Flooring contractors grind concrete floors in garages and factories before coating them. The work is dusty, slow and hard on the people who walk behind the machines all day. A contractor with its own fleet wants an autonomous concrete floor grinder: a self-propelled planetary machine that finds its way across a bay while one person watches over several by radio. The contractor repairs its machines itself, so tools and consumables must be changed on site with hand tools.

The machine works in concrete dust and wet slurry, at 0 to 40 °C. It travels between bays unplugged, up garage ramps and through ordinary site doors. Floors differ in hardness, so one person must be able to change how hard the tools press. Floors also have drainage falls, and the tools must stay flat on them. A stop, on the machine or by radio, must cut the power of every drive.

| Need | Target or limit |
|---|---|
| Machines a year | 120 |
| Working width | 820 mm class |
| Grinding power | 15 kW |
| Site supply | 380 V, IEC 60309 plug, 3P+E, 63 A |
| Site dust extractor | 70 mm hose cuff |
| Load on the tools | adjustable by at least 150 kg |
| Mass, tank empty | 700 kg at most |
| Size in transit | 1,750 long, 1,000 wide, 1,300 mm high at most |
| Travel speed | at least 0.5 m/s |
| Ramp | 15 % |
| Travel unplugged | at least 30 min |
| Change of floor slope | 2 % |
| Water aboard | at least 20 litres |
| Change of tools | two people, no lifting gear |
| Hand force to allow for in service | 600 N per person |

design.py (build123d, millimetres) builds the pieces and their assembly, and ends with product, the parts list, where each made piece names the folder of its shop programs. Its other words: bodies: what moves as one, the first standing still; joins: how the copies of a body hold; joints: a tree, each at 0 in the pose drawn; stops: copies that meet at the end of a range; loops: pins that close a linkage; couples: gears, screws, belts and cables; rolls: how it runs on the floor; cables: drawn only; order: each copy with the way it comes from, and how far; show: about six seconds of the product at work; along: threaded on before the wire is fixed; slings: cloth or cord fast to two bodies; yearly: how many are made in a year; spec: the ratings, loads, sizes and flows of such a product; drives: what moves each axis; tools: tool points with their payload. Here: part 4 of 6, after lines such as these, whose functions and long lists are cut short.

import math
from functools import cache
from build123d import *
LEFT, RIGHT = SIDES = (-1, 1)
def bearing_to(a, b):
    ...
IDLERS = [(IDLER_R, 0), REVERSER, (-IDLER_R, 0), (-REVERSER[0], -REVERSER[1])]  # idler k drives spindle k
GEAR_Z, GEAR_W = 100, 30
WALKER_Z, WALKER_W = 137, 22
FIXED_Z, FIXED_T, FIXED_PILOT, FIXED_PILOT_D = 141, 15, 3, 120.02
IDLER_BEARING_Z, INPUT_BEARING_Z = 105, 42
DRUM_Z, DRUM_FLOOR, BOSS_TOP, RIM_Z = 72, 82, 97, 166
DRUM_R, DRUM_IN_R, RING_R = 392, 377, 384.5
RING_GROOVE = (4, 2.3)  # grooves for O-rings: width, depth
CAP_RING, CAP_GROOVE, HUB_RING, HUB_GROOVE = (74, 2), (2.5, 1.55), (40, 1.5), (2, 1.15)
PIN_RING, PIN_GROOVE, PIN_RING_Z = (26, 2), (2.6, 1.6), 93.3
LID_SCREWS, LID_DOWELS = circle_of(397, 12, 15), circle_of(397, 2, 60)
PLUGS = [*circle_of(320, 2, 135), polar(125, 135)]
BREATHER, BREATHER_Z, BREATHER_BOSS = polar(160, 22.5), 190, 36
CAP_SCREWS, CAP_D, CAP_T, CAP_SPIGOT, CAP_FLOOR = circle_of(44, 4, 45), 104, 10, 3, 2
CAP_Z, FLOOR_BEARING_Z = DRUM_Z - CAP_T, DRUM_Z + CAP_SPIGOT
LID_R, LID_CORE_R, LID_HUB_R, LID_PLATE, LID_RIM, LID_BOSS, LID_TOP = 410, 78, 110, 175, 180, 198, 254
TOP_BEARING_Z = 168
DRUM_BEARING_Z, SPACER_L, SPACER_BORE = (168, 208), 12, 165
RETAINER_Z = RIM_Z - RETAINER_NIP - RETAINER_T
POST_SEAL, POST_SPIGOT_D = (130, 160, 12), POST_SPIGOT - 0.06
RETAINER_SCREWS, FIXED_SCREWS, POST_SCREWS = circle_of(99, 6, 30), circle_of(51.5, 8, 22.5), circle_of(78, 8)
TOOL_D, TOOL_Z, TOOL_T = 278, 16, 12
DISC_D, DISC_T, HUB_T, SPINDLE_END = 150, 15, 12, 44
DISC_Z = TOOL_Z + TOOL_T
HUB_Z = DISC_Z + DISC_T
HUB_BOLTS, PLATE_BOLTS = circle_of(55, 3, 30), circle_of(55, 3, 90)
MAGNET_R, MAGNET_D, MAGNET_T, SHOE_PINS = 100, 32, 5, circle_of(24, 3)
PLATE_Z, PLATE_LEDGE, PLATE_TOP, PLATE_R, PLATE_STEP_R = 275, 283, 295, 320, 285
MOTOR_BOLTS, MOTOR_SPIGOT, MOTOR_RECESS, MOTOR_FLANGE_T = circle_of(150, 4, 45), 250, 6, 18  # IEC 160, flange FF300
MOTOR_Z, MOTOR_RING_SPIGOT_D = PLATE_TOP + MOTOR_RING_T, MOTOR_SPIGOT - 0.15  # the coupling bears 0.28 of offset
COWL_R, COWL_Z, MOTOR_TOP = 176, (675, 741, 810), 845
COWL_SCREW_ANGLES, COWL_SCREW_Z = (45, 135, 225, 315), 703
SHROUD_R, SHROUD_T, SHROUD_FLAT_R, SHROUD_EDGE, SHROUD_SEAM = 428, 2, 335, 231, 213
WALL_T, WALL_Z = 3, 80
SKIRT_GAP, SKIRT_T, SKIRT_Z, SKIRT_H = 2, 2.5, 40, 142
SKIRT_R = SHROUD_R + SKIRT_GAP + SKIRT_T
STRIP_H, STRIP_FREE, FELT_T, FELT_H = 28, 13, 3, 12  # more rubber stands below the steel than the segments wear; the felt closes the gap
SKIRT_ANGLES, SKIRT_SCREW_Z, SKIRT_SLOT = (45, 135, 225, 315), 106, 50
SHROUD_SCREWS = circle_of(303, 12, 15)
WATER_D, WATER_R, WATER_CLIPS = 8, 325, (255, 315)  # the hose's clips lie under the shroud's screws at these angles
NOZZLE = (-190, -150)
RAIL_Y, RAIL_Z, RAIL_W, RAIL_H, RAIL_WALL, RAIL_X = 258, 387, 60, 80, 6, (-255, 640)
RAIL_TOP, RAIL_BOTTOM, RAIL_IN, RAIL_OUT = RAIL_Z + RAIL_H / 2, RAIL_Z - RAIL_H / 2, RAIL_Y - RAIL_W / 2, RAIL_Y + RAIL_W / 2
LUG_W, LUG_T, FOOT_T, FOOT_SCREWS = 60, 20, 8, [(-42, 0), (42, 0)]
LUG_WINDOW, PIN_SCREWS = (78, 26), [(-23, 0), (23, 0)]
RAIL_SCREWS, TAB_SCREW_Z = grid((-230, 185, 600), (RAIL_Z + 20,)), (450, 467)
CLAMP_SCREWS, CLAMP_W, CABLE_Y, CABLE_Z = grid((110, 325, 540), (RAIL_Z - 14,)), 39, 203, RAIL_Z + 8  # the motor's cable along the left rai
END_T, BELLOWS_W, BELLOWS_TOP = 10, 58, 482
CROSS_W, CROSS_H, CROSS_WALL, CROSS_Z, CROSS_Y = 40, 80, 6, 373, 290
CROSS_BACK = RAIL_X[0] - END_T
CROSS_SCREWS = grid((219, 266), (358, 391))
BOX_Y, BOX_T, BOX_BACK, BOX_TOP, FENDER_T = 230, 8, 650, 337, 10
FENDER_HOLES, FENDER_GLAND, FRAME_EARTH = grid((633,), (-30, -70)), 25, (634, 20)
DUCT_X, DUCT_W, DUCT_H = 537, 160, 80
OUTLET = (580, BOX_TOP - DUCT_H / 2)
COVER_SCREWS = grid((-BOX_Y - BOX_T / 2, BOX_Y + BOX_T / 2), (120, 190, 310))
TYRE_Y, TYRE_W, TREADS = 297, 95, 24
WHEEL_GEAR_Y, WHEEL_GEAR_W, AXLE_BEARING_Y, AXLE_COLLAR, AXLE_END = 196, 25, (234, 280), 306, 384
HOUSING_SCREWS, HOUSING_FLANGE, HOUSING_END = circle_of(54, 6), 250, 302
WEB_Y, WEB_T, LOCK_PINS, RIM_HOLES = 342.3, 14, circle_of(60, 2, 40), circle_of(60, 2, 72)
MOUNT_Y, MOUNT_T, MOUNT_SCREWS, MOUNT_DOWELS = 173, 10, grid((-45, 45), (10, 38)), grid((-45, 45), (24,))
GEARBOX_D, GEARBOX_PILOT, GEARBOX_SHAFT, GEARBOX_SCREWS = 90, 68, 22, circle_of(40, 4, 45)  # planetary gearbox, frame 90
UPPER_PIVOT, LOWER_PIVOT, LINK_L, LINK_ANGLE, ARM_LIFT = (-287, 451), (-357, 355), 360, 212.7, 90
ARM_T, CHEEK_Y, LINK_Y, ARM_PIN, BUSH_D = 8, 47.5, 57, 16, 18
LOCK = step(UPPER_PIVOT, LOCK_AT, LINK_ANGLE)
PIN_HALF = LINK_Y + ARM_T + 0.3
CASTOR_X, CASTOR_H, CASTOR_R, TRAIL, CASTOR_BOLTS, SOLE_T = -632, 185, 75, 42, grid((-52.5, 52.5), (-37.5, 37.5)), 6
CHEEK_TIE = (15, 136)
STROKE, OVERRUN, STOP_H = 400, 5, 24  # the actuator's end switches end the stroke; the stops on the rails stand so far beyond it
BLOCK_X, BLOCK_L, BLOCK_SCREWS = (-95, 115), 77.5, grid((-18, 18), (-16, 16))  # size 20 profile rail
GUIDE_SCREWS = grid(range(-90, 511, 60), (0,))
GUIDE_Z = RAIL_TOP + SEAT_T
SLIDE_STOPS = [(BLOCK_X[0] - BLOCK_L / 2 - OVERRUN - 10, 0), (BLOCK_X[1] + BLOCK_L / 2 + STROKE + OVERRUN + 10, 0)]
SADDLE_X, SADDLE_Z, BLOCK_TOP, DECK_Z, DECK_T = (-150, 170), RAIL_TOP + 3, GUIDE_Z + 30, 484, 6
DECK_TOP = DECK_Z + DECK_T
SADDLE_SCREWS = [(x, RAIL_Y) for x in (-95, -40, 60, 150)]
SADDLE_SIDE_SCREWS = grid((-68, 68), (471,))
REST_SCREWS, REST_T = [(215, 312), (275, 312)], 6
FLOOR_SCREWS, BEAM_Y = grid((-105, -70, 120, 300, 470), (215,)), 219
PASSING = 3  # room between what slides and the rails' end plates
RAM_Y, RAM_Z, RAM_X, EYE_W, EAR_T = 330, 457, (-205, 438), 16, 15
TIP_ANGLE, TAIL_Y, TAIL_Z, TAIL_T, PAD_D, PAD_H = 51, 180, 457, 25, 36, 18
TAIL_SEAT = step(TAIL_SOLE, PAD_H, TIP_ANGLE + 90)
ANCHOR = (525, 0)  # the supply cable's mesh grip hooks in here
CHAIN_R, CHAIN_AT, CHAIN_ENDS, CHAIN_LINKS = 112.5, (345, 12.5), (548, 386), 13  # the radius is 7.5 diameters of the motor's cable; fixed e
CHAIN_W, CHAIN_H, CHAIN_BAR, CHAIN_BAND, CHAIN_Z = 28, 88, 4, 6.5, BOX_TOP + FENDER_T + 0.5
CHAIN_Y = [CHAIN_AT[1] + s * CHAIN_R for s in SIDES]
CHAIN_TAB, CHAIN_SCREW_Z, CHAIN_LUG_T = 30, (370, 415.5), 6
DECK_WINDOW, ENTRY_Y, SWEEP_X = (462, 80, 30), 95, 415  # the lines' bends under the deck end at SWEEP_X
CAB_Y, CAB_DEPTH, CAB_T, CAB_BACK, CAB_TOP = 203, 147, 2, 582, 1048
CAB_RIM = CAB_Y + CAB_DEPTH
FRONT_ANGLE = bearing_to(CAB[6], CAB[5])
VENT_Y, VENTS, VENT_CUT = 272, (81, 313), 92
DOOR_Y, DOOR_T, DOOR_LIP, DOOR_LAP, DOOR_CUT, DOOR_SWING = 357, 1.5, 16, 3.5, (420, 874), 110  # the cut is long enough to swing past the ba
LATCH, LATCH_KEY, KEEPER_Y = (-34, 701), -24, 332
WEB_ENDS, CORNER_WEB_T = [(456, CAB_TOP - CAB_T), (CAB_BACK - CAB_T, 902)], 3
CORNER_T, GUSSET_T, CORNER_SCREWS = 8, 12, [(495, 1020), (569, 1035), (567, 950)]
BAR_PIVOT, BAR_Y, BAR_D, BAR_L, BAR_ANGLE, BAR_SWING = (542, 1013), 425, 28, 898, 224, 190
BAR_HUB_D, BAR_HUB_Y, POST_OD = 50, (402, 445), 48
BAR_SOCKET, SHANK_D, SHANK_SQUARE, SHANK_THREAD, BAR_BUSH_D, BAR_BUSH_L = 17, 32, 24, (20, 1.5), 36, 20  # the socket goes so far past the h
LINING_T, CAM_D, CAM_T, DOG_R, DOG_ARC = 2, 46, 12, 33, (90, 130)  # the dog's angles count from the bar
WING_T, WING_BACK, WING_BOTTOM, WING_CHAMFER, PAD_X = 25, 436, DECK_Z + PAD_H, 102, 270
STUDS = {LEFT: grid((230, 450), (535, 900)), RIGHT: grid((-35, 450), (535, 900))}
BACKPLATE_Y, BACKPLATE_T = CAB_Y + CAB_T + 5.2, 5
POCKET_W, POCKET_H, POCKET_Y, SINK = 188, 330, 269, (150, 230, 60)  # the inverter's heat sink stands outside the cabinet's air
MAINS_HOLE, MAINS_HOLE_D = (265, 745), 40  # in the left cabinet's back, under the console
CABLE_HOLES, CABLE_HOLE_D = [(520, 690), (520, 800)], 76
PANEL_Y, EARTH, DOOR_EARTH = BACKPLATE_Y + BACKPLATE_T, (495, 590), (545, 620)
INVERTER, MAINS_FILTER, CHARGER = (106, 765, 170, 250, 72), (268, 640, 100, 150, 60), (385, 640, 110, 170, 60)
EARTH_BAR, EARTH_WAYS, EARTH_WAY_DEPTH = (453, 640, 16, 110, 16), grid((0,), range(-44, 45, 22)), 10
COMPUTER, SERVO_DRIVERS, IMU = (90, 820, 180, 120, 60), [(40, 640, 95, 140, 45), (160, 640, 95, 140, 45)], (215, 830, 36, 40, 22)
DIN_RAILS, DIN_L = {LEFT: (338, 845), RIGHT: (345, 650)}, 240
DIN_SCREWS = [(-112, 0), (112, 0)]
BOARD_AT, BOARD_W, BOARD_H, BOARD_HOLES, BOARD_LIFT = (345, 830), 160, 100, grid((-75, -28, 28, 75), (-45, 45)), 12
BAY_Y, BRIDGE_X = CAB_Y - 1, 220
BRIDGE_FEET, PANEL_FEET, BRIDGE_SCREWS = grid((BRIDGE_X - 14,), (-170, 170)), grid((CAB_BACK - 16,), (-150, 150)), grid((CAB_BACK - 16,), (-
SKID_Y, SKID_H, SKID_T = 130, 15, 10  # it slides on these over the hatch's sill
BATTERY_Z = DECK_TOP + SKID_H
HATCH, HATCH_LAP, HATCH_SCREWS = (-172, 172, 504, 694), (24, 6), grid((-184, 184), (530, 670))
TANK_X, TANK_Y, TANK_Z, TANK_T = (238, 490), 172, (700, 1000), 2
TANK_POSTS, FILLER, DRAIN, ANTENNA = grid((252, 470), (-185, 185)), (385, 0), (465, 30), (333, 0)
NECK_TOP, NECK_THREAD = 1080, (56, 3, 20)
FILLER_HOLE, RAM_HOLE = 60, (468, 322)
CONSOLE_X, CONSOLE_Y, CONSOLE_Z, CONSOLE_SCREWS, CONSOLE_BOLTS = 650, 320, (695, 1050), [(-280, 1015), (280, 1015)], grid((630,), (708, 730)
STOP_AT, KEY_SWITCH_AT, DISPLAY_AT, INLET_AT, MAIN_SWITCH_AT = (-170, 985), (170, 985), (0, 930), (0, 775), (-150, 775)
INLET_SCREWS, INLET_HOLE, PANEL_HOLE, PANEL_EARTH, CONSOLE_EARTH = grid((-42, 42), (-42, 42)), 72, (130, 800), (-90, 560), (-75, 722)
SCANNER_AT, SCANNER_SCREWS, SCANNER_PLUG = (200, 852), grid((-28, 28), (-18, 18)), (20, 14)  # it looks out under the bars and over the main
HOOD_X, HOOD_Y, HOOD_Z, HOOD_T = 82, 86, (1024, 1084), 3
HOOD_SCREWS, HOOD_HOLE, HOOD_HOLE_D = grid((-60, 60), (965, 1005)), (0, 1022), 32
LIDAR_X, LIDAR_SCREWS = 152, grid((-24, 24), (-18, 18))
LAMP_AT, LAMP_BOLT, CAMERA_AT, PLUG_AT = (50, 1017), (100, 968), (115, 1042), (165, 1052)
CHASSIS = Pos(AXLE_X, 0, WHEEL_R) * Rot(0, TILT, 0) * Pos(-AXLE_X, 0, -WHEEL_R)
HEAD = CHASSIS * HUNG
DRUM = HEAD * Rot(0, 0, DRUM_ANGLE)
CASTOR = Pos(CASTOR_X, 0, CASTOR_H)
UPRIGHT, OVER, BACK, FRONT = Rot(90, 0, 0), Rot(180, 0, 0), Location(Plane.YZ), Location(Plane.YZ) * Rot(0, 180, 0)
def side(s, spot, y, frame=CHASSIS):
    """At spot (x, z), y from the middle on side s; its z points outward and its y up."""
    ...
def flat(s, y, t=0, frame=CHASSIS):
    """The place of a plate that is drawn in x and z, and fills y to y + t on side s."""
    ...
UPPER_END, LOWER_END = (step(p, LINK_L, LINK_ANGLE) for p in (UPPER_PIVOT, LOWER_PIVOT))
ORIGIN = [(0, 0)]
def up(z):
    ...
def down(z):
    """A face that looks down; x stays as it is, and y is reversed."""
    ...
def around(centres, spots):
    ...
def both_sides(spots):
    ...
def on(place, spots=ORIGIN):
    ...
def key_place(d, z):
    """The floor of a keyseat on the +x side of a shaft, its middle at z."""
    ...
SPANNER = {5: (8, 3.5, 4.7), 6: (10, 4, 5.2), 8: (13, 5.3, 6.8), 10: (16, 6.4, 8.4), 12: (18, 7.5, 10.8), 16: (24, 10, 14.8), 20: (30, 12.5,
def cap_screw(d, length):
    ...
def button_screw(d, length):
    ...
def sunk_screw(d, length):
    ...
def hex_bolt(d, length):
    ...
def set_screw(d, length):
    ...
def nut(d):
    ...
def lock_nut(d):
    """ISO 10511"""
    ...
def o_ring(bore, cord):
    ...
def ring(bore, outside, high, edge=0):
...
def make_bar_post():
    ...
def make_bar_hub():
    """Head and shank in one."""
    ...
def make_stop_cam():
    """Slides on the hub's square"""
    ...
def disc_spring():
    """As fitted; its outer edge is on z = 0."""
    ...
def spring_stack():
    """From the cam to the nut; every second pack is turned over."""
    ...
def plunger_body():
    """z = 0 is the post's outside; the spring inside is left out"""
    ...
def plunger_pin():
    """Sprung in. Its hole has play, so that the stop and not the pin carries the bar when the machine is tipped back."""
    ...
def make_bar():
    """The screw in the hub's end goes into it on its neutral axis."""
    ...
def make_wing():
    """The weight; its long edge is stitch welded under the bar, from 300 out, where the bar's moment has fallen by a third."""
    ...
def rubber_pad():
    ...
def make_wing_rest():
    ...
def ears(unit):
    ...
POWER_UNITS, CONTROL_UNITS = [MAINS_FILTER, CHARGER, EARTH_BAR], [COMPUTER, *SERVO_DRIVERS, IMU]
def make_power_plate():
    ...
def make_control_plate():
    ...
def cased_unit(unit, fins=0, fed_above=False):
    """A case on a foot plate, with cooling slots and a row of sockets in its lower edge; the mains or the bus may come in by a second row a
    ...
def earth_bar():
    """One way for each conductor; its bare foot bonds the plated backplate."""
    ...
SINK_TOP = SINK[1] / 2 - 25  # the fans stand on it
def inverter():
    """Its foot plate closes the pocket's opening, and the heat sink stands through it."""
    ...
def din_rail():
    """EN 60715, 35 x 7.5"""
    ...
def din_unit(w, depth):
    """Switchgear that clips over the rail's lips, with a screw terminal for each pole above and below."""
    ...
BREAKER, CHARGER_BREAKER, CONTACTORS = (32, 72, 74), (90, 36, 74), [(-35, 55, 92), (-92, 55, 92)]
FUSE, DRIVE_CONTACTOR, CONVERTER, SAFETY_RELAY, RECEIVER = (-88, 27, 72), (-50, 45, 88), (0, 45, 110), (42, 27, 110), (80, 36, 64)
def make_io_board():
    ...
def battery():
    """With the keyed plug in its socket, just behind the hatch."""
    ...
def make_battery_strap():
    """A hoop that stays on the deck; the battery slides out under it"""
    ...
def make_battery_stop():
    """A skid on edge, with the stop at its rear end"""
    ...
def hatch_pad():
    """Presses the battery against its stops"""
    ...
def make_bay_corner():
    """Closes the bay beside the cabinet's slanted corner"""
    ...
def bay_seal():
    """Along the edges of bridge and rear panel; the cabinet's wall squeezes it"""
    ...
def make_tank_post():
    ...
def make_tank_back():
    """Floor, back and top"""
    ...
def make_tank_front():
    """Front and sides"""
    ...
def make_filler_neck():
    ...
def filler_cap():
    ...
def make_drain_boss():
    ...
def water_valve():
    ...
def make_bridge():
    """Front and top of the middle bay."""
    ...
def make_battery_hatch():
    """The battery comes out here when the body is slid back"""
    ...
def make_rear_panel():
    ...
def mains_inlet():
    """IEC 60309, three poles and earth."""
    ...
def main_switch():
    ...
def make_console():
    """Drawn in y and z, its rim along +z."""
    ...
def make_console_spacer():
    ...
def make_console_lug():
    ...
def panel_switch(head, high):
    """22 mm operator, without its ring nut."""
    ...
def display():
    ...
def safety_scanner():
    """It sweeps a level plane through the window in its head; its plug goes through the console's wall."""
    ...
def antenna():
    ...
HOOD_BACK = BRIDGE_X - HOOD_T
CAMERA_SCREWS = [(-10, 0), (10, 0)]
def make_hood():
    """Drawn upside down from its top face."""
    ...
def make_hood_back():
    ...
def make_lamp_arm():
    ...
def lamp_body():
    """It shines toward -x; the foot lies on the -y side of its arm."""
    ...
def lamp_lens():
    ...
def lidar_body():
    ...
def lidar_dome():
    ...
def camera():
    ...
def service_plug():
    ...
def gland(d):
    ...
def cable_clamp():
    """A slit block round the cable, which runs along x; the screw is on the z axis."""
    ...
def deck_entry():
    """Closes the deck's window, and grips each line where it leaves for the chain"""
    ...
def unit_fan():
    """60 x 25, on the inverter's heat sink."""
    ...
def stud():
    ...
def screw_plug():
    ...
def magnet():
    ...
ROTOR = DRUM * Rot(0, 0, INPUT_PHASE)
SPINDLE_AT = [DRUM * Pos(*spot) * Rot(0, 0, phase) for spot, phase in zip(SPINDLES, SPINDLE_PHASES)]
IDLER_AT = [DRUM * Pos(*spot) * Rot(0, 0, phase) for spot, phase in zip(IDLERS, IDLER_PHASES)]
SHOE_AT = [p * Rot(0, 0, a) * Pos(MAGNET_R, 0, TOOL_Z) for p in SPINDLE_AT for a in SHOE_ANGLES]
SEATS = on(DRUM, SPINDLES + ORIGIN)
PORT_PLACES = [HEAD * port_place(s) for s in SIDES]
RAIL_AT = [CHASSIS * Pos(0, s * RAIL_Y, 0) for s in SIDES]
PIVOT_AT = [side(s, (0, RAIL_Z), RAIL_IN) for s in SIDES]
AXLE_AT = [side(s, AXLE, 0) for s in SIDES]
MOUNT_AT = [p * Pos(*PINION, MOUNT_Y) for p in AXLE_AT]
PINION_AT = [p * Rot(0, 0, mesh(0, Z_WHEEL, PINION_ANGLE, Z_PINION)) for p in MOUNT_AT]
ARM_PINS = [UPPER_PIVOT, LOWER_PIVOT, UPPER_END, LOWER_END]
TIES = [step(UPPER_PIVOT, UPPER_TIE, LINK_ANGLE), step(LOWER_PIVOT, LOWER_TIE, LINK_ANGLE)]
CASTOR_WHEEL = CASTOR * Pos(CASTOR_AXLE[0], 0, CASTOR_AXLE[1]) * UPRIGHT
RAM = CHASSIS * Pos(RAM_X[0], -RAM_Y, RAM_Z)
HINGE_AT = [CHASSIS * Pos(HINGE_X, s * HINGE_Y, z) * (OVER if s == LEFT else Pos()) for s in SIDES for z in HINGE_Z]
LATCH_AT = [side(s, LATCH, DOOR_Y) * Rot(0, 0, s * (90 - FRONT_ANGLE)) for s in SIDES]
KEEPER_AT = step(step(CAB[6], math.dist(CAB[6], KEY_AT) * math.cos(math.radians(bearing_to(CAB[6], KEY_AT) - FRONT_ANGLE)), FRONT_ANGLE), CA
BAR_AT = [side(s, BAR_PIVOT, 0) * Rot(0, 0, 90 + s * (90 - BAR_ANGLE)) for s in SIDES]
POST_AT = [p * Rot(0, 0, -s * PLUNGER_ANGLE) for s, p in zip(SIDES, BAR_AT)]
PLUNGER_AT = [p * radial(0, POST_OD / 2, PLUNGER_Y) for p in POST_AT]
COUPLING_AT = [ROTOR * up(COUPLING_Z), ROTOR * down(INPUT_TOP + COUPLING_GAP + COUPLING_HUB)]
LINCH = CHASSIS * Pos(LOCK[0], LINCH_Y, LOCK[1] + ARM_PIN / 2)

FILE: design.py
CHAIN_LUG_AT = [side(s, (x + CHAIN_TAB, z), s * y + CHAIN_W / 2) for s, x, y, z in zip(SIDES, CHAIN_ENDS, CHAIN_Y, (BOX_TOP + FENDER_T, DECK_Z))]
POCKET_AT = side(LEFT, INVERTER[:2], POCKET_Y)
WEB_AT = CHASSIS * Pos(WEB_ENDS[0][0], 0, WEB_ENDS[0][1]) * Rot(0, -bearing_to(*WEB_ENDS), 0)
HATCH_AT = CHASSIS * Pos(BRIDGE_X - CAB_T, 0, 0) * BACK
DIN_AT = {s: side(s, DIN_RAILS[s], PANEL_Y) for s in SIDES}
BOARD = side(RIGHT, BOARD_AT, BACKPLATE_Y + BOARD_LIFT)
DECK = CHASSIS * up(DECK_TOP)
REAR = CHASSIS * Pos(CAB_BACK, 0, 0) * BACK
FENDER_TOP = CHASSIS * up(BOX_TOP + FENDER_T)
CONSOLE = CHASSIS * Pos(CONSOLE_X, 0, 0) * BACK
MAINS_AT = on(CONSOLE, [INLET_AT, MAIN_SWITCH_AT])
EARTH_AT = [(side(LEFT, EARTH, CAB_Y), CAB_T), (REAR * Pos(*PANEL_EARTH) * OVER, CAB_T), (CONSOLE * Pos(*CONSOLE_EARTH) * OVER, CAB_T), (side(LEFT, DOOR_EARTH, DOOR_Y) * OVER, DOOR_T)]
TANK = CHASSIS * up(TANK_Z[0])
HOOD = CHASSIS * up(HOOD_Z[1])
CAMERA = CHASSIS * Pos(CAMERA_AT[0], HOOD_Y - HOOD_T, CAMERA_AT[1]) * UPRIGHT
LAMP = CHASSIS * Pos(LAMP_AT[0], 0, LAMP_AT[1])


def unit_place(s, unit):
    return side(s, unit[:2], PANEL_Y)


def clipped(s, unit):
    return DIN_AT[s] * Pos(-s * unit[0], 0, 0)


def under(place, spots=ORIGIN):
    """Places for screws that go in from the other side."""
    return [p * OVER for p in on(place, spots)]


if __name__ == "__main__":
    assembly = Compound(children=[
        DRUM * make_drum(),  # Drum-1
        DRUM * make_lid(),  # Drum lid-1
        DRUM * up(RIM_Z - RING_GROOVE[1] + 1.5) * o_ring(2 * RING_R - 3, 3),  # Lid ring-1
        *[p * ring(0, 8, 24, 0.8) for p in on(DRUM * up(RIM_Z - 12), LID_DOWELS)],  # Lid dowel
        *[p * cap_screw(8, 30) for p in on(DRUM * up(LID_RIM), LID_SCREWS)],  # Lid screw
        *[p * screw_plug() for p in under(DRUM * up(DRUM_Z), PLUGS)],  # Oil plug
        DRUM * Pos(*BREATHER, BREATHER_Z) * breather(),  # Breather-1
        HEAD * make_post(),  # Drum post-1
        *[HEAD * up(z) * inner_ring(*B6024) for z in DRUM_BEARING_Z],  # Drum bearing inner
        *[DRUM * up(z) * outer_ring(*B6024) for z in DRUM_BEARING_Z],  # Drum bearing outer
        *[HEAD * up(z - SPACER_L) * make_inner_spacer() for z in DRUM_BEARING_Z],  # Inner spacer
        DRUM * up(DRUM_BEARING_Z[1] - SPACER_L) * make_outer_spacer(),  # Outer spacer-1
        DRUM * up(RETAINER_Z) * make_retainer(),  # Bearing retainer-1
        *[p * sunk_screw(6, 20) for p in under(DRUM * up(RETAINER_Z), RETAINER_SCREWS)],  # Retainer screw
        DRUM * down(LID_TOP) * lip_seal(*POST_SEAL),  # Post seal-1
        HEAD * up(FIXED_Z) * make_fixed_gear(),  # Fixed gear-1
        *[p * cap_screw(8, 25) for p in under(HEAD * up(FIXED_Z), FIXED_SCREWS)],  # Fixed gear screw
        ROTOR * make_input_pinion(),  # Input pinion-1
        ROTOR * key_place(*INPUT_KEY[:2]) * key(*INPUT_KEY[::2]),  # Input key-1
        ROTOR * up(INPUT_BEARING_Z) * inner_ring(*B6205),  # Input bearing inner-1
        DRUM * up(INPUT_BEARING_Z) * outer_ring(*B6205),  # Input bearing outer-1
        *[p * coupling_hub() for p in COUPLING_AT],  # Coupling
        ROTOR * up(INPUT_TOP) * coupling_spider(),  # Coupling spider-1
        *[p * COUPLING_SCREW * set_screw(8, 12) for p in COUPLING_AT],  # Coupling screw
        *[p * up(GEAR_Z) * make_idler() for p in IDLER_AT],  # Idler
        *[p * make_idler_pin() for p in on(DRUM, IDLERS)],  # Idler pin
        *[p * up(PIN_RING_Z) * o_ring(*PIN_RING) for p in on(DRUM, IDLERS)],  # Idler pin ring
        *[p * up(IDLER_BEARING_Z) * inner_ring(*B4206) for p in on(DRUM, IDLERS)],  # Idler bearing inner
        *[p * up(IDLER_BEARING_Z) * outer_ring(*B4206) for p in IDLER_AT],  # Idler bearing outer
        *[p * up(IDLER_BEARING_Z - CLIP62[2]) * circlip(*CLIP62) for p in IDLER_AT],  # Idler bore clip
        *[p * up(IDLER_BEARING_Z + B4206[2]) * circlip(*CLIP30) for p in on(DRUM, IDLERS)],  # Idler pin clip
        *[p * sunk_screw(10, 35) for p in under(DRUM * up(DRUM_Z), IDLERS)],  # Idler screw
        *[p * make_spindle() for p in SPINDLE_AT],  # Spindle
        *[p * up(FLOOR_BEARING_Z) * inner_ring(*B6207) for p in SPINDLE_AT + [ROTOR]],  # Floor bearing inner
        *[p * up(FLOOR_BEARING_Z) * outer_ring(*B6207) for p in SEATS],  # Floor bearing outer
        *[p * up(TOP_BEARING_Z) * inner_ring(*B6205) for p in SPINDLE_AT],  # Top bearing inner
        *[p * up(TOP_BEARING_Z) * outer_ring(*B6205) for p in SEATS[:4]],  # Top bearing outer
        *[p * up(GEAR_Z) * make_spindle_gear() for p in SPINDLE_AT],  # Spindle gear
        *[p * key_place(*GEAR_KEY[:2]) * key(*GEAR_KEY[::2]) for p in SPINDLE_AT],  # Gear key
        *[p * up(GEAR_TOP) * circlip(*CLIP40) for p in SPINDLE_AT],  # Gear clip
        SPINDLE_AT[0] * up(WALKER_Z) * make_drum_pinion(),  # Drum pinion-1
        SPINDLE_AT[0] * key_place(*WALKER_KEY[:2]) * key(*WALKER_KEY[::2]),  # Pinion key-1
        SPINDLE_AT[0] * up(WALKER_Z + WALKER_W) * circlip(*CLIP30),  # Pinion clip-1
        *[p * up(CAP_Z) * make_seal_cap() for p in SEATS[:4]],  # Seal cap
        *[p * up(CAP_Z + CAP_FLOOR) * lip_seal(50, 65, 8) for p in SEATS[:4]],  # Spindle seal
        DRUM * up(CAP_Z) * make_centre_cap(),  # Centre cap-1
        *[p * up(DRUM_Z - CAP_GROOVE[1] + CAP_RING[1] / 2) * o_ring(*CAP_RING) for p in SEATS],  # Cap ring
        *[q * sunk_screw(6, 25) for p in SEATS for q in under(p * up(CAP_Z), CAP_SCREWS)],  # Cap screw
        *[p * up(HUB_Z) * make_tool_hub() for p in SPINDLE_AT],  # Tool hub
        *[p * up(FLOOR_BEARING_Z - HUB_GROOVE[1] + HUB_RING[1] / 2) * o_ring(*HUB_RING) for p in SPINDLE_AT],  # Hub ring
        *[p * up(HUB_Z + HUB_T) * v_ring() for p in SPINDLE_AT],  # V-ring
        *[p * key_place(*HUB_KEY[:2]) * key(*HUB_KEY[::2]) for p in SPINDLE_AT],  # Hub key
        *[p * down(HUB_Z) * make_spindle_washer() for p in SPINDLE_AT],  # Spindle washer
        *[p * down(HUB_Z - 9) * sunk_screw(12, 30) for p in SPINDLE_AT],  # Spindle screw
        *[p * up(DISC_Z) * flexible_disc() for p in SPINDLE_AT],  # Flexible disc
        *[q * hex_bolt(10, 25) for p in SPINDLE_AT for q in under(p * up(DISC_Z), HUB_BOLTS)],  # Hub bolt
        *[q * hex_bolt(10, 25) for p in SPINDLE_AT for q in on(p * up(HUB_Z), PLATE_BOLTS)],  # Plate bolt
        *[p * up(TOOL_Z) * make_tool_plate() for p in SPINDLE_AT],  # Tool plate
        *[p * down(MAGNET_T) * magnet() for p in SHOE_AT],  # Magnet
        *[p * OVER * sunk_screw(5, 12) for p in SHOE_AT],  # Magnet screw
        *[p * diamond_shoe() for p in SHOE_AT],  # Diamond shoe
        HEAD * make_top_plate(),  # Top plate-1
        *[p * sunk_screw(10, 30) for p in on(HEAD * up(PLATE_TOP - MOTOR_RECESS), POST_SCREWS)],  # Post screw
        *[p * make_lug_foot() for p in on(HEAD * up(PLATE_TOP), LUG_SPOTS)],  # Lug foot
        *[flat(s, RAIL_Y - LUG_T / 2, LUG_T, HEAD) * Pos(0, RAIL_Z) * make_pivot_lug() for s in SIDES],  # Pivot lug
        *[side(s, (0, RAIL_Z), RAIL_Y - LUG_T / 2, HEAD) * ring(25, 28.06, LUG_T, 0.4) for s in SIDES],  # Pivot bush
        *[p * cap_screw(10, 25) for p in on(HEAD * up(PLATE_TOP + FOOT_T), around(LUG_SPOTS, FOOT_SCREWS))],  # Foot screw
        *[HEAD * Pos(x, y, stop_top(x) - SPANNER[12][1]) * hex_bolt(12, 55) for x, y in HEAD_STOPS],  # Stop screw
        *[p * nut(12) for p in on(HEAD * up(PLATE_TOP), HEAD_STOPS)],  # Stop nut
        HEAD * Pos(*NOZZLE, PLATE_TOP) * Rot(0, 0, -45) * water_nozzle(),  # Water nozzle-1
        HEAD * up(PLATE_TOP) * make_motor_ring(),  # Motor ring-1
        HEAD * motor_stator(),  # Motor stator-1
        ROTOR * motor_rotor(),  # Motor shaft-1
        *[p * hex_bolt(16, 50) for p in on(HEAD * up(MOTOR_Z + MOTOR_FLANGE_T), MOTOR_BOLTS)],  # Motor bolt
        *[HEAD * radial(a, COWL_R - 0.5, COWL_SCREW_Z) * button_screw(8, 12) for a in COWL_SCREW_ANGLES],  # Cowl screw
        HEAD * make_shroud_cone(),  # Shroud cone-1
        HEAD * make_shroud_wall(),  # Shroud wall-1
        *[p * make_dust_port() for p in PORT_PLACES],  # Dust port
        *[HEAD * Pos(x, y, PLATE_LEDGE + SHROUD_T + (round(bearing_to((0, 0), (x, y))) % 360 in WATER_CLIPS)) * button_screw(8, 10) for x, y in SHROUD_SCREWS],  # Shroud screw

        *[HEAD * Rot(0, 0, a) * Pos(math.hypot(*SHROUD_SCREWS[0]), 0, PLATE_LEDGE + SHROUD_T) * water_clip() for a in WATER_CLIPS],  # Water clip
        *[HEAD * p * button_screw(4, 6) for p in CONE_SCREWS],  # Cone screw
        HEAD * up(WALL_Z + 2) * ring(2 * SHROUD_R, 2 * (SHROUD_R + FELT_T), FELT_H),  # Felt strip-1
        HEAD * make_skirt(),  # Skirt-1
        HEAD * up(SKIRT_Z - STRIP_FREE) * ring(2 * (SKIRT_R - SKIRT_T - 3), 2 * (SKIRT_R - SKIRT_T), STRIP_H),  # Dust strip-1
        *[HEAD * radial(a, SKIRT_R, SKIRT_SCREW_Z) * ring(6.6, 28, 2) for a in SKIRT_ANGLES],  # Skirt washer
        *[HEAD * radial(a, SKIRT_R + 2, SKIRT_SCREW_Z) * button_screw(6, 12) for a in SKIRT_ANGLES],  # Skirt screw
        *[HEAD * radial(a, SHROUD_R, SKIRT_SCREW_Z) * make_skirt_nut() for a in SKIRT_ANGLES],  # Skirt nut
        *[p * Rot(90 + 90 * s, 0, 0) * dust_hose() for s, p in zip(SIDES, PORT_PLACES)],  # Dust hose
        *[p * Pos(7, 0, 0) * Rot(180 + 40 * (1 + s), 0, 0) * BACK * hose_clip() for s, p in zip(SIDES, PORT_PLACES)],  # Hose clip
        RAIL_AT[0] * up(RAIL_Z) * make_left_rail(),  # Left rail-1
        RAIL_AT[1] * up(RAIL_Z) * make_right_rail(),  # Right rail-1
        *[p * up(RAIL_TOP) * make_guide_seat() for p in RAIL_AT],  # Guide seat
        *[side(s, p, RAIL_OUT) * button_screw(5, 8) for s in SIDES for p in RAIL_SCREWS],  # Rail screw
        *[p * make_pivot_pin() for p in PIVOT_AT],  # Pivot pin
        *[q * cap_screw(6, 12) for p in PIVOT_AT for q in under(p * up(-6), PIN_SCREWS)],  # Pivot screw
        *[side(RIGHT, p, -RAIL_IN) * cable_clamp() for p in CLAMP_SCREWS],  # Cable clamp
        *[side(RIGHT, p, CLAMP_W - RAIL_IN) * cap_screw(6, 45) for p in CLAMP_SCREWS],  # Clamp screw
        *[CHASSIS * Pos(x, 0, 0) * face * make_front_end_plate() for x, face in ((RAIL_X[0], FRONT), (CROSS_BACK, BACK))],  # Front end plate
        *[p * Pos(RAIL_X[1], 0, 0) * BACK * make_rear_end_plate() for p in RAIL_AT],  # Rear end plate
        *[flat(s, RAIL_Y - 2.5, 5) * Pos(CROSS_BACK, CROSS_TOP + 0.5) * make_gusset() for s in SIDES],  # Gusset
        CHASSIS * Pos(CROSS_BACK - CROSS_W / 2, 0, CROSS_Z) * make_cross_member(),  # Cross member-1
        *[flat(s, CROSS_Y, 3) * Pos(CROSS_BACK - CROSS_W / 2, CROSS_Z) * make_cross_cap() for s in SIDES],  # Cross cap
        *[CHASSIS * Pos(CROSS_BACK - CROSS_WALL, s * y, z) * FRONT * cap_screw(10, 16) for s in SIDES for y, z in CROSS_SCREWS],  # Cross screw
        *[flat(s, BOX_Y, BOX_T) * make_side_plate() for s in SIDES],  # Side plate
        CHASSIS * make_belly(),  # Belly-1
        CHASSIS * up(BOX_TOP) * make_fender(),  # Fender-1
        *[p * gland(FENDER_GLAND) for p in on(FENDER_TOP, FENDER_HOLES)],  # Fender gland
        FENDER_TOP * Pos(*FRAME_EARTH) * ring(6.4, 11, 0.7),  # Frame earth washer-1
        FENDER_TOP * Pos(*FRAME_EARTH, 0.7) * cap_screw(6, 10),  # Frame earth screw-1
        CHASSIS * Pos(DUCT_X, 0, BOX_TOP - DUCT_H / 2) * make_dust_duct(),  # Dust duct-1
        *[side(s, OUTLET, BOX_Y + BOX_T) * make_dust_outlet() for s in SIDES],  # Dust outlet
        side(RIGHT, OUTLET, BOX_Y + BOX_T + 150) * outlet_plug(),  # Outlet plug-1
        CHASSIS * make_drive_cover(),  # Drive cover-1
        *[p * button_screw(4, 10) for p in on(CHASSIS * Pos(BOX_BACK + 2, 0, 0) * BACK, COVER_SCREWS)],  # Cover screw
        *[p * make_axle_housing() for p in AXLE_AT],  # Axle housing
        *[q * cap_screw(8, 20) for p in AXLE_AT for q in on(p * up(HOUSING_FLANGE), HOUSING_SCREWS)],  # Housing screw
        *[p * up(y) * inner_ring(*B6206) for p in AXLE_AT for y in AXLE_BEARING_Y],  # Axle bearing inner
        *[p * up(y) * outer_ring(*B6206) for p in AXLE_AT for y in AXLE_BEARING_Y],  # Axle bearing outer
        *[p * up(AXLE_BEARING_Y[0] + B6206[2]) * make_axle_spacer() for p in AXLE_AT],  # Axle spacer
        *[p * up(AXLE_BEARING_Y[0] + B6206[2]) * make_axle_sleeve() for p in AXLE_AT],  # Axle sleeve
        *[p * up(CLIP_Y) * circlip(*CLIP62) for p in AXLE_AT],  # Housing clip
        *[p * make_axle() for p in AXLE_AT],  # Axle
        *[p * Rot(0, 0, a) * key_place(*seat[:2]) * key(*seat[::2]) for p in AXLE_AT for a in KEY_ANGLES for seat in (WHEEL_GEAR_KEY, FLANGE_KEY)],  # Axle key
        *[p * up(WHEEL_GEAR_Y) * make_wheel_gear() for p in AXLE_AT],  # Wheel gear
        *[p * end * make_axle_washer() for p in AXLE_AT for end in (down(WHEEL_GEAR_Y), up(AXLE_END))],  # Axle washer
        *[p * end * sunk_screw(8, 20) for p in AXLE_AT for end in (down(WHEEL_GEAR_Y - 6), up(AXLE_END + 6))],  # Axle screw
        *[p * up(AXLE_COLLAR) * make_drive_flange() for p in AXLE_AT],  # Drive flange
        *[p * make_rim() for p in AXLE_AT],  # Rim
        *[p * up(WEB_Y + 0.5) * ring(30, 34.08, 40, 0.4) for p in AXLE_AT],  # Wheel bush
        *[p * up(TYRE_Y + TYRE_W / 2) * make_tyre() for p in AXLE_AT],  # Tyre
        *[q * wheel_lock() for p in AXLE_AT for q in on(p * up(WEB_Y + WEB_T), LOCK_PINS)],  # Wheel lock
        *[p * make_motor_mount() for p in MOUNT_AT],  # Motor mount
        *[q * cap_screw(8, 25) for p in MOUNT_AT for q in on(p * up(BOX_Y + BOX_T - MOUNT_Y), MOUNT_SCREWS)],  # Mount screw
        *[q * ring(0, 6, 20, 0.6) for p in MOUNT_AT for q in on(p * up(BOX_Y - MOUNT_Y - DOWEL_DEPTH + 1), MOUNT_DOWELS)],  # Mount dowel
        *[p * gearmotor_case() for p in MOUNT_AT],  # Gearmotor
        *[p * gearmotor_shaft() for p in PINION_AT],  # Gearmotor shaft
        *[q * sunk_screw(6, 20) for p in MOUNT_AT for q in on(p * up(MOUNT_T), GEARBOX_SCREWS)],  # Gearbox screw
        *[p * up(PINION_SEAT) * make_wheel_pinion() for p in PINION_AT],  # Wheel pinion
        *[p * up(PINION_SEAT + PINION_L) * make_small_washer() for p in PINION_AT],  # Pinion washer
        *[p * up(PINION_SEAT + PINION_L + 5) * sunk_screw(6, 16) for p in PINION_AT],  # Pinion screw
        *[flat(s, CHEEK_Y, ARM_T) * make_root_plate() for s in SIDES],  # Root plate
        *[flat(s, LINK_Y, ARM_T) * Pos(*UPPER_PIVOT) * Rot(0, 0, LINK_ANGLE) * make_upper_link() for s in SIDES],  # Upper link
        *[flat(s, LINK_Y, ARM_T) * Pos(*LOWER_PIVOT) * Rot(0, 0, LINK_ANGLE) * make_lower_link() for s in SIDES],  # Lower link
        *[side(s, p, LINK_Y) * flanged_bush() for p in (UPPER_PIVOT, UPPER_END, LOWER_PIVOT, LOWER_END) for s in SIDES],  # Link bush
        *[side(RIGHT, p, -LINK_Y) * make_link_tie() for p in TIES],  # Link tie
        *[side(s, p, LINK_Y + ARM_T) * button_screw(10, 20) for p in TIES for s in SIDES],  # Link screw
        *[side(RIGHT, p, -PIN_HALF) * make_arm_pin() for p in ARM_PINS],  # Arm pin
        *[side(s, p, PIN_HALF) * ring(10.5, 32, 2.5, 0.5) for p in ARM_PINS for s in SIDES],  # Pin washer
        *[side(s, p, PIN_HALF + 2.5) * button_screw(10, 16) for p in ARM_PINS for s in SIDES],  # Pin screw
        side(LEFT, LOCK, LINK_Y + ARM_T) * ring_pin(),  # Ring pin-1
        LINCH * linch_pin(),  # Linch pin-1
        *[flat(s, CHEEK_Y, ARM_T, CASTOR) * make_cheek() for s in SIDES],  # Cheek
        CASTOR * make_sole_plate(),  # Sole plate-1
        side(RIGHT, CHEEK_TIE, -CHEEK_Y, CASTOR) * make_cheek_tie(),  # Cheek tie-1
        *[side(s, CHEEK_TIE, CHEEK_Y + ARM_T, CASTOR) * button_screw(10, 20) for s in SIDES],  # Cheek screw
        CASTOR * castor_plate(),  # Castor plate-1
        CASTOR * castor_fork(),  # Castor fork-1
        CASTOR_WHEEL * up(-27) * ring(12.3, 19.8, 54),  # Castor axle-1
        CASTOR_WHEEL * up(32) * hex_bolt(12, 80),  # Axle bolt-1
        CASTOR_WHEEL * down(-32) * lock_nut(12),  # Axle nut-1
        CASTOR_WHEEL * castor_hub(),  # Castor hub-1
        CASTOR_WHEEL * castor_tyre(),  # Castor tyre-1
        *[p * hex_bolt(8, 25) for p in on(CASTOR * up(SOLE_T), CASTOR_BOLTS)],  # Castor bolt
        *[p * lock_nut(8) for p in under(CASTOR * up(-6), CASTOR_BOLTS)],  # Castor nut
        *[p * up(GUIDE_Z) * guide_rail() for p in RAIL_AT],  # Guide rail
        *[q * cap_screw(5, 20) for p in RAIL_AT for q in on(p * up(GUIDE_Z + 9), GUIDE_SCREWS)],  # Guide screw
        *[p * Pos(x, 0, GUIDE_Z) * guide_block() for p in RAIL_AT for x in BLOCK_X],  # Guide block
        *[q * make_slide_stop() for p in RAIL_AT for q in on(p * up(RAIL_TOP), SLIDE_STOPS)],  # Slide stop
        *[q * sunk_screw(6, 30) for p in RAIL_AT for q in on(p * up(RAIL_TOP + STOP_H), SLIDE_STOPS)],  # Slide stop screw
        *[p * make_saddle() for p in RAIL_AT],  # Saddle
        *[q * cap_screw(5, 20) for p in RAIL_AT for q in on(p * up(BLOCK_TOP + BLOCK_GRIP), SADDLE_BLOCK_SCREWS)],  # Block screw
        *[side(s, p, RAIL_Y + BELLOWS_W / 2) * button_screw(4, 6) for s in SIDES for p in SADDLE_SIDE_SCREWS],  # Saddle side screw
        *[p * Pos(RAIL_X[0], 0, RAIL_TOP) * bellows(SADDLE_X[0] - RAIL_X[0], tabs=True) for p in RAIL_AT],  # Front bellows
        *[p * Pos(SADDLE_X[1], 0, RAIL_TOP) * bellows(RAIL_X[1] - SADDLE_X[1]) for p in RAIL_AT],  # Rear bellows
        *[side(s, (RAIL_X[0] - END_T / 2, z), BELLOWS_W / 2 + 1, p) * button_screw(4, 8) for s in SIDES for p in RAIL_AT for z in TAB_SCREW_Z],  # Bellows screw
        CHASSIS * up(DECK_Z) * make_deck(),  # Deck-1
        *[flat(s, BEAM_Y, DECK_T) * make_deck_beam() for s in SIDES],  # Deck beam
        CHASSIS * up(DECK_Z) * deck_entry(),  # Deck entry-1
        CHASSIS * Pos(0, ENTRY_Y, 0) * make_line_guard(),  # Line guard-1
        *[flat(s, TAIL_Y - TAIL_T / 2, TAIL_T) * make_tail_foot() for s in SIDES],  # Tail foot
        *[CHASSIS * Pos(TAIL_SEAT[0], s * TAIL_Y, TAIL_SEAT[1]) * Rot(0, 180 - TIP_ANGLE, 0) * rubber_pad() for s in SIDES],  # Tail pad
        CHASSIS * Pos(*ANCHOR) * down(DECK_Z) * eye_bolt(),  # Cable anchor-1
        DECK * Pos(*ANCHOR) * lock_nut(12),  # Anchor nut-1
        *[p * Rot(0, 0, 180 * k) * make_chain_lug() for k, p in enumerate(CHAIN_LUG_AT)],  # Chain lug
        CHASSIS * up(CHAIN_Z) * drag_chain(),  # Drag chain-1
        *[side(s, (x + CHAIN_TAB, z), s * y + CHAIN_W / 2 - CHAIN_BAR) * OVER * button_screw(5, 10) for s, x, y in zip(SIDES, CHAIN_ENDS, CHAIN_Y) for z in CHAIN_SCREW_Z],  # Chain screw
        flat(LEFT, RAIL_OUT) * make_ram_bracket(),  # Actuator bracket-1
        flat(LEFT, RAIL_OUT + PASSING) * make_ram_lug(),  # Actuator lug-1
        RAM * actuator_rod(),  # Actuator rod-1
        RAM * actuator_case(),  # Actuator-1
        *[side(LEFT, (x, RAM_Z), RAM_EAR_Y) * make_ram_spacer() for x in RAM_X],  # Actuator spacer
        *[side(LEFT, (x, RAM_Z), RAM_Y + EYE_W / 2) * cap_screw(10, 45) for x in RAM_X],  # Actuator screw
        flat(LEFT, CAB_Y) * make_left_cabinet(),  # Left cabinet-1
        flat(RIGHT, CAB_Y) * make_right_cabinet(),  # Right cabinet-1
        *[p * cap_screw(8, 20) for p in on(DECK * up(CAB_T), both_sides(SADDLE_SCREWS))],  # Saddle screw
        *[p * cap_screw(6, 16) for p in on(DECK * up(CAB_T), both_sides(REST_SCREWS))],  # Rest screw
        *[p * button_screw(6, 8) for p in on(DECK * up(CAB_T), both_sides(FLOOR_SCREWS))],  # Floor screw
        *[CHASSIS * p * make_wing_rest() for p in (down(DECK_Z), up(DECK_Z - REST_T))],  # Wing rest
        *[flat(s, CAB_Y) * vent_place(VENTS[0], s) * vent(True) for s in SIDES],  # Filter fan
        *[flat(s, CAB_Y) * vent_place(VENTS[1], s) * vent() for s in SIDES],  # Exhaust filter
        *[side(s, p, CAB_Y) * membrane_entry(CABLE_HOLE_D, CAB_T) for s in SIDES for p in CABLE_HOLES],  # Cabinet grommet
        REAR * Pos(-MAINS_HOLE[0], MAINS_HOLE[1], -CAB_T) * membrane_entry(MAINS_HOLE_D, CAB_T),  # Mains grommet-1
        POCKET_AT * OVER * make_cooling_pocket(),  # Cooling pocket-1
        *[p * clinch_nut(5) for p in under(POCKET_AT * up(-CAB_T), ears(INVERTER))],  # Pocket nut
        *[flat(s, KEEPER_Y, 4) * Pos(*KEEPER_AT) * Rot(0, 0, FRONT_ANGLE - 90) * make_keeper() for s in SIDES],  # Keeper
        *[WEB_AT * p * make_corner_web() for p in (OVER, up(-CORNER_WEB_T))],  # Corner web
        *[flat(s, CAB_RIM - CORNER_T - GUSSET_T, GUSSET_T) * make_corner_gusset() for s in SIDES],  # Corner gusset
        *[flat(s, CAB_RIM - CORNER_T, CORNER_T) * make_corner_plate() for s in SIDES],  # Corner plate
        *[side(s, p, CAB_RIM) * hex_bolt(8, 20) for s in SIDES for p in CORNER_SCREWS],  # Corner screw
        flat(LEFT, DOOR_Y) * make_left_door(),  # Left door-1
        flat(RIGHT, DOOR_Y) * make_right_door(),  # Right door-1
        *[flat(s, DOOR_Y - DOOR_T - 8, 8) * door_seal() for s in SIDES],  # Door seal
        *[p * hinge_fixed() for p in HINGE_AT],  # Hinge fixed leaf
        *[p * hinge_moving() for p in HINGE_AT],  # Hinge door leaf
        *[REAR * Pos(s * y, z, 3) * button_screw(5, 8) for s in SIDES for y, z in HINGE_SPOTS],  # Hinge screw
        *[REAR * Pos(s * y, z, -CAB_T) * OVER * clinch_nut(5) for s in SIDES for y, z in HINGE_SPOTS],  # Hinge nut
        *[p * latch_body() for p in LATCH_AT],  # Latch
        *[p * Pos(0, LATCH_KEY) * Rot(0, 0, 90 + 90 * s) * latch_tongue() for s, p in zip(SIDES, LATCH_AT)],  # Latch tongue
        *[p * make_bar_post() for p in POST_AT],  # Bar post
        *[p * plunger_body() for p in PLUNGER_AT],  # Bar lock
        *[p * plunger_pin() for p in PLUNGER_AT],  # Bar lock pin
        *[p * up(y) * ring(SHANK_D, BAR_BUSH_D + 0.06, BAR_BUSH_L, 0.3) for p in BAR_AT for y in (POST_Y[0] + 0.5, POST_Y[1] - 0.5 - BAR_BUSH_L)],  # Bar bush
        *[p * make_bar_hub() for p in BAR_AT],  # Bar hub
        *[p * up(y) * ring(SHANK_D + 0.2, CAM_D - 0.5, LINING_T) for p in BAR_AT for y in (POST_Y[0] - LINING_T, POST_Y[1])],  # Friction washer
        *[flat(s, CAM_Y, CAM_T) * Pos(*BAR_PIVOT) * Rot(0, 0, BAR_ANGLE) * make_stop_cam() for s in SIDES],  # Stop cam
        *[p * q * disc_spring() for p in BAR_AT for q in spring_stack()],  # Disc spring
        *[p * down(BAR_NUT_Y) * lock_nut(SHANK_THREAD[0]) for p in BAR_AT],  # Bar nut
        *[p * up(BAR_HUB_Y[1]) * make_small_washer() for p in BAR_AT],  # Bar washer
        *[p * up(BAR_HUB_Y[1] + 5) * sunk_screw(6, 25) for p in BAR_AT],  # Bar screw
        *[p * radial(0, -BAR_SOCKET, BAR_Y) * make_bar() for p in BAR_AT],  # Bar
        *[flat(s, BAR_Y - WING_T / 2, WING_T) * make_wing() for s in SIDES],  # Wing
        *[CHASSIS * Pos(PAD_X, s * BAR_Y) * down(WING_BOTTOM) * rubber_pad() for s in SIDES],  # Wing pad
        *[side(s, p, CAB_Y) * stud() for s in SIDES for p in STUDS[s]],  # Stud
        *[side(s, p, y) * nut(6) for s in SIDES for y in (CAB_Y + CAB_T, PANEL_Y) for p in STUDS[s]],  # Stud nut
        *[p * stud() for p, _ in EARTH_AT],  # Earth stud
        *[p * up(t) * ring(6.4, 11, 0.7) for p, t in EARTH_AT],  # Earth washer
        *[p * up(t + 0.7) * nut(6) for p, t in EARTH_AT],  # Earth nut
        DECK * Pos(RAM_HOLE[0], -RAM_HOLE[1], CAB_T) * gland(12),  # Floor gland-1
        flat(LEFT, BACKPLATE_Y, BACKPLATE_T) * make_power_plate(),  # Power plate-1
        flat(RIGHT, BACKPLATE_Y, BACKPLATE_T) * make_control_plate(),  # Control plate-1
        POCKET_AT * inverter(),  # Inverter-1
        *[POCKET_AT * Pos(31 * s, SINK_TOP, -CAB_T - SINK[2] / 2) * Rot(-90, 0, 0) * unit_fan() for s in SIDES],  # Inverter fan
        *[p * button_screw(5, 8) for p in on(POCKET_AT * up(2), ears(INVERTER))],  # Inverter screw
        unit_place(LEFT, MAINS_FILTER) * cased_unit(MAINS_FILTER, 0, True),  # Mains filter-1
        unit_place(LEFT, CHARGER) * cased_unit(CHARGER, 7, True),  # Charger-1
        unit_place(LEFT, EARTH_BAR) * earth_bar(),  # Earth bar-1
        unit_place(RIGHT, COMPUTER) * cased_unit(COMPUTER, 13),  # Computer-1
        *[unit_place(RIGHT, u) * cased_unit(SERVO_DRIVERS[0], 6, True) for u in SERVO_DRIVERS],  # Servo driver
        unit_place(RIGHT, IMU) * cased_unit(IMU),  # Inertial sensor-1
        *[p * button_screw(5, 8) for s, units in zip(SIDES, (POWER_UNITS, CONTROL_UNITS)) for u in units for p in on(unit_place(s, u) * up(2), ears(u))],  # Unit screw
        *[DIN_AT[s] * din_rail() for s in SIDES],  # DIN rail
        *[p * button_screw(5, 6) for s in SIDES for p in on(DIN_AT[s] * up(1), DIN_SCREWS)],  # DIN screw
        clipped(LEFT, BREAKER) * din_unit(*BREAKER[1:]),  # Breaker-1
        clipped(LEFT, CHARGER_BREAKER) * din_unit(*CHARGER_BREAKER[1:]),  # Charger breaker-1
        *[clipped(LEFT, u) * din_unit(*u[1:]) for u in CONTACTORS],  # Mains contactor
        clipped(RIGHT, FUSE) * din_unit(*FUSE[1:]),  # Battery fuse-1
        clipped(RIGHT, DRIVE_CONTACTOR) * din_unit(*DRIVE_CONTACTOR[1:]),  # Drive contactor-1
        clipped(RIGHT, CONVERTER) * din_unit(*CONVERTER[1:]),  # Converter-1
        clipped(RIGHT, SAFETY_RELAY) * din_unit(*SAFETY_RELAY[1:]),  # Safety relay-1
        clipped(RIGHT, RECEIVER) * din_unit(*RECEIVER[1:]),  # Radio receiver-1
        BOARD * make_io_board(),  # IO board-1
        *[p * ring(3, 4.2, BOARD_LIFT) for p in on(BOARD * up(-BOARD_LIFT), BOARD_HOLES)],  # Board standoff
        *[p * cap_screw(3, 8) for p in on(BOARD * up(1.6), BOARD_HOLES)],  # Board screw
        CHASSIS * up(BATTERY_Z) * battery(),  # Battery-1
        *[flat(s, SKID_Y - SKID_T / 2, SKID_T) * make_battery_stop() for s in SIDES],  # Battery stop
        DECK * make_battery_strap(),  # Battery strap-1
        *[p * button_screw(6, 8) for p in on(DECK * up(CAB_T), BAY_SCREWS)],  # Deck screw
        *[p * make_tank_post() for p in on(DECK, TANK_POSTS)],  # Tank post
        *[p * cap_screw(8, 16) for p in under(CHASSIS * up(DECK_Z), TANK_POSTS)],  # Post foot screw
        *[p * cap_screw(8, 12) for p in on(TANK * up(TANK_T), TANK_POSTS)],  # Tank screw
        TANK * make_tank_back(),  # Tank back-1
        TANK * make_tank_front(),  # Tank front-1
        CHASSIS * Pos(*FILLER, TANK_Z[1]) * make_filler_neck(),  # Filler neck-1
        CHASSIS * Pos(*FILLER, NECK_TOP) * filler_cap(),  # Filler cap-1
        TANK * Pos(*DRAIN) * make_drain_boss(),  # Drain boss-1
        TANK * Pos(*DRAIN) * down(-14) * water_valve(),  # Water valve-1
        CHASSIS * make_bridge(),  # Bridge-1
        CHASSIS * Pos(*FILLER, CAB_TOP - CAB_T) * grommet(FILLER_HOLE, CAB_T),  # Filler grommet-1
        *[flat(s, CAB_Y - 6, 8) * bay_seal() for s in SIDES],  # Bay seal
        HATCH_AT * make_battery_hatch(),  # Battery hatch-1
        HATCH_AT * up(CAB_T) * hatch_pad(),  # Hatch pad-1
        *[p * button_screw(5, 8) for p in under(HATCH_AT, HATCH_SCREWS)],  # Hatch screw
        *[p * clinch_nut(5) for p in on(HATCH_AT * up(2 * CAB_T), HATCH_SCREWS)],  # Hatch nut
        CHASSIS * make_rear_panel(),  # Rear panel-1
        *[flat(s, BAY_Y - CAB_T, CAB_T) * make_bay_corner() for s in SIDES],  # Bay corner
        *[p * button_screw(6, 10) for p in on(CHASSIS * up(CAB_TOP), BRIDGE_SCREWS)],  # Bridge screw
        *[p * clinch_nut(6) for p in under(CHASSIS * up(CAB_TOP - 2 * CAB_T), BRIDGE_SCREWS)],  # Panel nut

        REAR * Pos(*PANEL_HOLE, -CAB_T) * membrane_entry(CABLE_HOLE_D, CAB_T),  # Panel grommet-1
        CHASSIS * Pos(*ANTENNA, CAB_TOP) * antenna(),  # Antenna-1
        CHASSIS * Pos(*ANTENNA) * down(CAB_TOP - CAB_T) * ring(12, 18, 4, 0.5),  # Antenna nut-1
        CONSOLE * Rot(0, 180, 0) * make_console(),  # Console-1
        *[p * make_console_spacer() for p in on(REAR, CONSOLE_SCREWS)],  # Console spacer
        *[p * cap_screw(6, 80) for p in on(CONSOLE, CONSOLE_SCREWS)],  # Console screw
        *[p * clinch_nut(6) for p in under(REAR * up(-CAB_T), CONSOLE_SCREWS)],  # Cabinet nut
        *[flat(s, CONSOLE_Y, 4) * make_console_lug() for s in SIDES],  # Console lug
        *[side(s, p, CONSOLE_Y + 4) * hex_bolt(6, 12) for s in SIDES for p in CONSOLE_BOLTS],  # Console bolt
        *[side(s, p, CONSOLE_Y - CAB_T) * OVER * clinch_nut(6) for s in SIDES for p in CONSOLE_BOLTS],  # Console nut
        CONSOLE * Pos(*STOP_AT) * panel_switch(40, 32),  # Stop button-1
        CONSOLE * Pos(*KEY_SWITCH_AT) * panel_switch(28, 22),  # Key switch-1
        *[p * ring(22, 30, 6, 0.5) for p in under(CONSOLE * up(-CAB_T), [STOP_AT, KEY_SWITCH_AT])],  # Switch nut
        CONSOLE * Pos(*DISPLAY_AT) * display(),  # Display-1
        MAINS_AT[0] * mains_inlet(),  # Mains inlet-1
        MAINS_AT[1] * main_switch(),  # Main switch-1
        CONSOLE * Pos(*SCANNER_AT) * safety_scanner(),  # Safety scanner-1
        *[p * cap_screw(5, 12) for p in under(CONSOLE * Pos(*SCANNER_AT, -CAB_T), SCANNER_SCREWS)],  # Scanner screw
        *[q * cap_screw(5, 12) for p in MAINS_AT for q in on(p * up(6), INLET_SCREWS)],  # Inlet screw
        *[q * clinch_nut(5) for p in MAINS_AT for q in under(p * up(-CAB_T), INLET_SCREWS)],  # Inlet nut
        HOOD * OVER * make_hood(),  # Sensor hood-1
        CHASSIS * Pos(HOOD_BACK, 0, 0) * BACK * make_hood_back(),  # Hood back-1
        flat(RIGHT, 0, 8) * make_lamp_arm(),  # Lamp arm-1
        *[p * button_screw(6, 10) for p in on(CHASSIS * Pos(HOOD_BACK, 0, 0) * FRONT, HOOD_SCREWS)],  # Hood screw
        *[p * clinch_nut(6) for p in on(CHASSIS * Pos(BRIDGE_X + CAB_T, 0, 0) * BACK, HOOD_SCREWS)],  # Bridge nut
        CHASSIS * Pos(HOOD_BACK, *HOOD_HOLE) * BACK * grommet(HOOD_HOLE_D, HOOD_T + CAB_T),  # Hood grommet-1
        LAMP * lamp_body(),  # Lamp-1
        LAMP * lamp_lens(),  # Lamp lens-1
        side(LEFT, LAMP_BOLT, 6) * hex_bolt(8, 16),  # Lamp bolt-1
        HOOD * Pos(LIDAR_X, 0) * lidar_body(),  # Lidar-1
        HOOD * Pos(LIDAR_X, 0) * lidar_dome(),  # Lidar dome-1
        *[p * cap_screw(3, 8) for p in under(HOOD * Pos(LIDAR_X, 0, -HOOD_T), LIDAR_SCREWS)],  # Lidar screw
        CAMERA * camera(),  # Camera-1
        *[p * cap_screw(3, 8) for p in under(CAMERA * up(-HOOD_T), CAMERA_SCREWS)],  # Camera screw
        side(LEFT, PLUG_AT, HOOD_Y) * service_plug(),  # Service plug-1
        side(LEFT, PLUG_AT, HOOD_Y - HOOD_T) * OVER * ring(12, 18, 4, 0.5),  # Plug nut-1
    ])


# ---------------------------------------------------------------- product

BLACK, PURPLE, ZINC, STEEL = "black paint", "#6a18a0 paint", "zinc steel", "steel"
S235, S355, DC01, C45, ALLOY_STEEL = "mild steel S235", "structural steel S355", "steel DC01", "steel C45", "alloy steel 42CrMo4"  # the last is bought quenched and tempered
GEAR_STEEL, ALU, INOX = "case-hardening steel 16MnCr5", "aluminium 6061-T6", "stainless steel 304"


def made(material, finish, *names):
    return {n: {"folder": n.lower().replace(" ", "_"), "material": material, "finish": finish} for n in names}


def standard(name, *names, **more):
    return {n: {"bought": name, **more} for n in names}


def bought(name, finish, material, grams, *names, **more):
    return {n: {"bought": name, "finish": finish, "material": material, "grams": grams, **more} for n in names}


def thread(male, d, pitch, z0, z1, spots=ORIGIN):
    return [{"male": male, "d": d, "pitch": pitch, "from": [x, y, z0], "to": [x, y, z1]} for x, y in spots]


def copies(name, count=1, lot=0):
    """The names of one lot of count copies; lot 0 is the left side or the first spindle."""
    return [f"{name}-{lot * count + k + 1}" for k in range(count)]
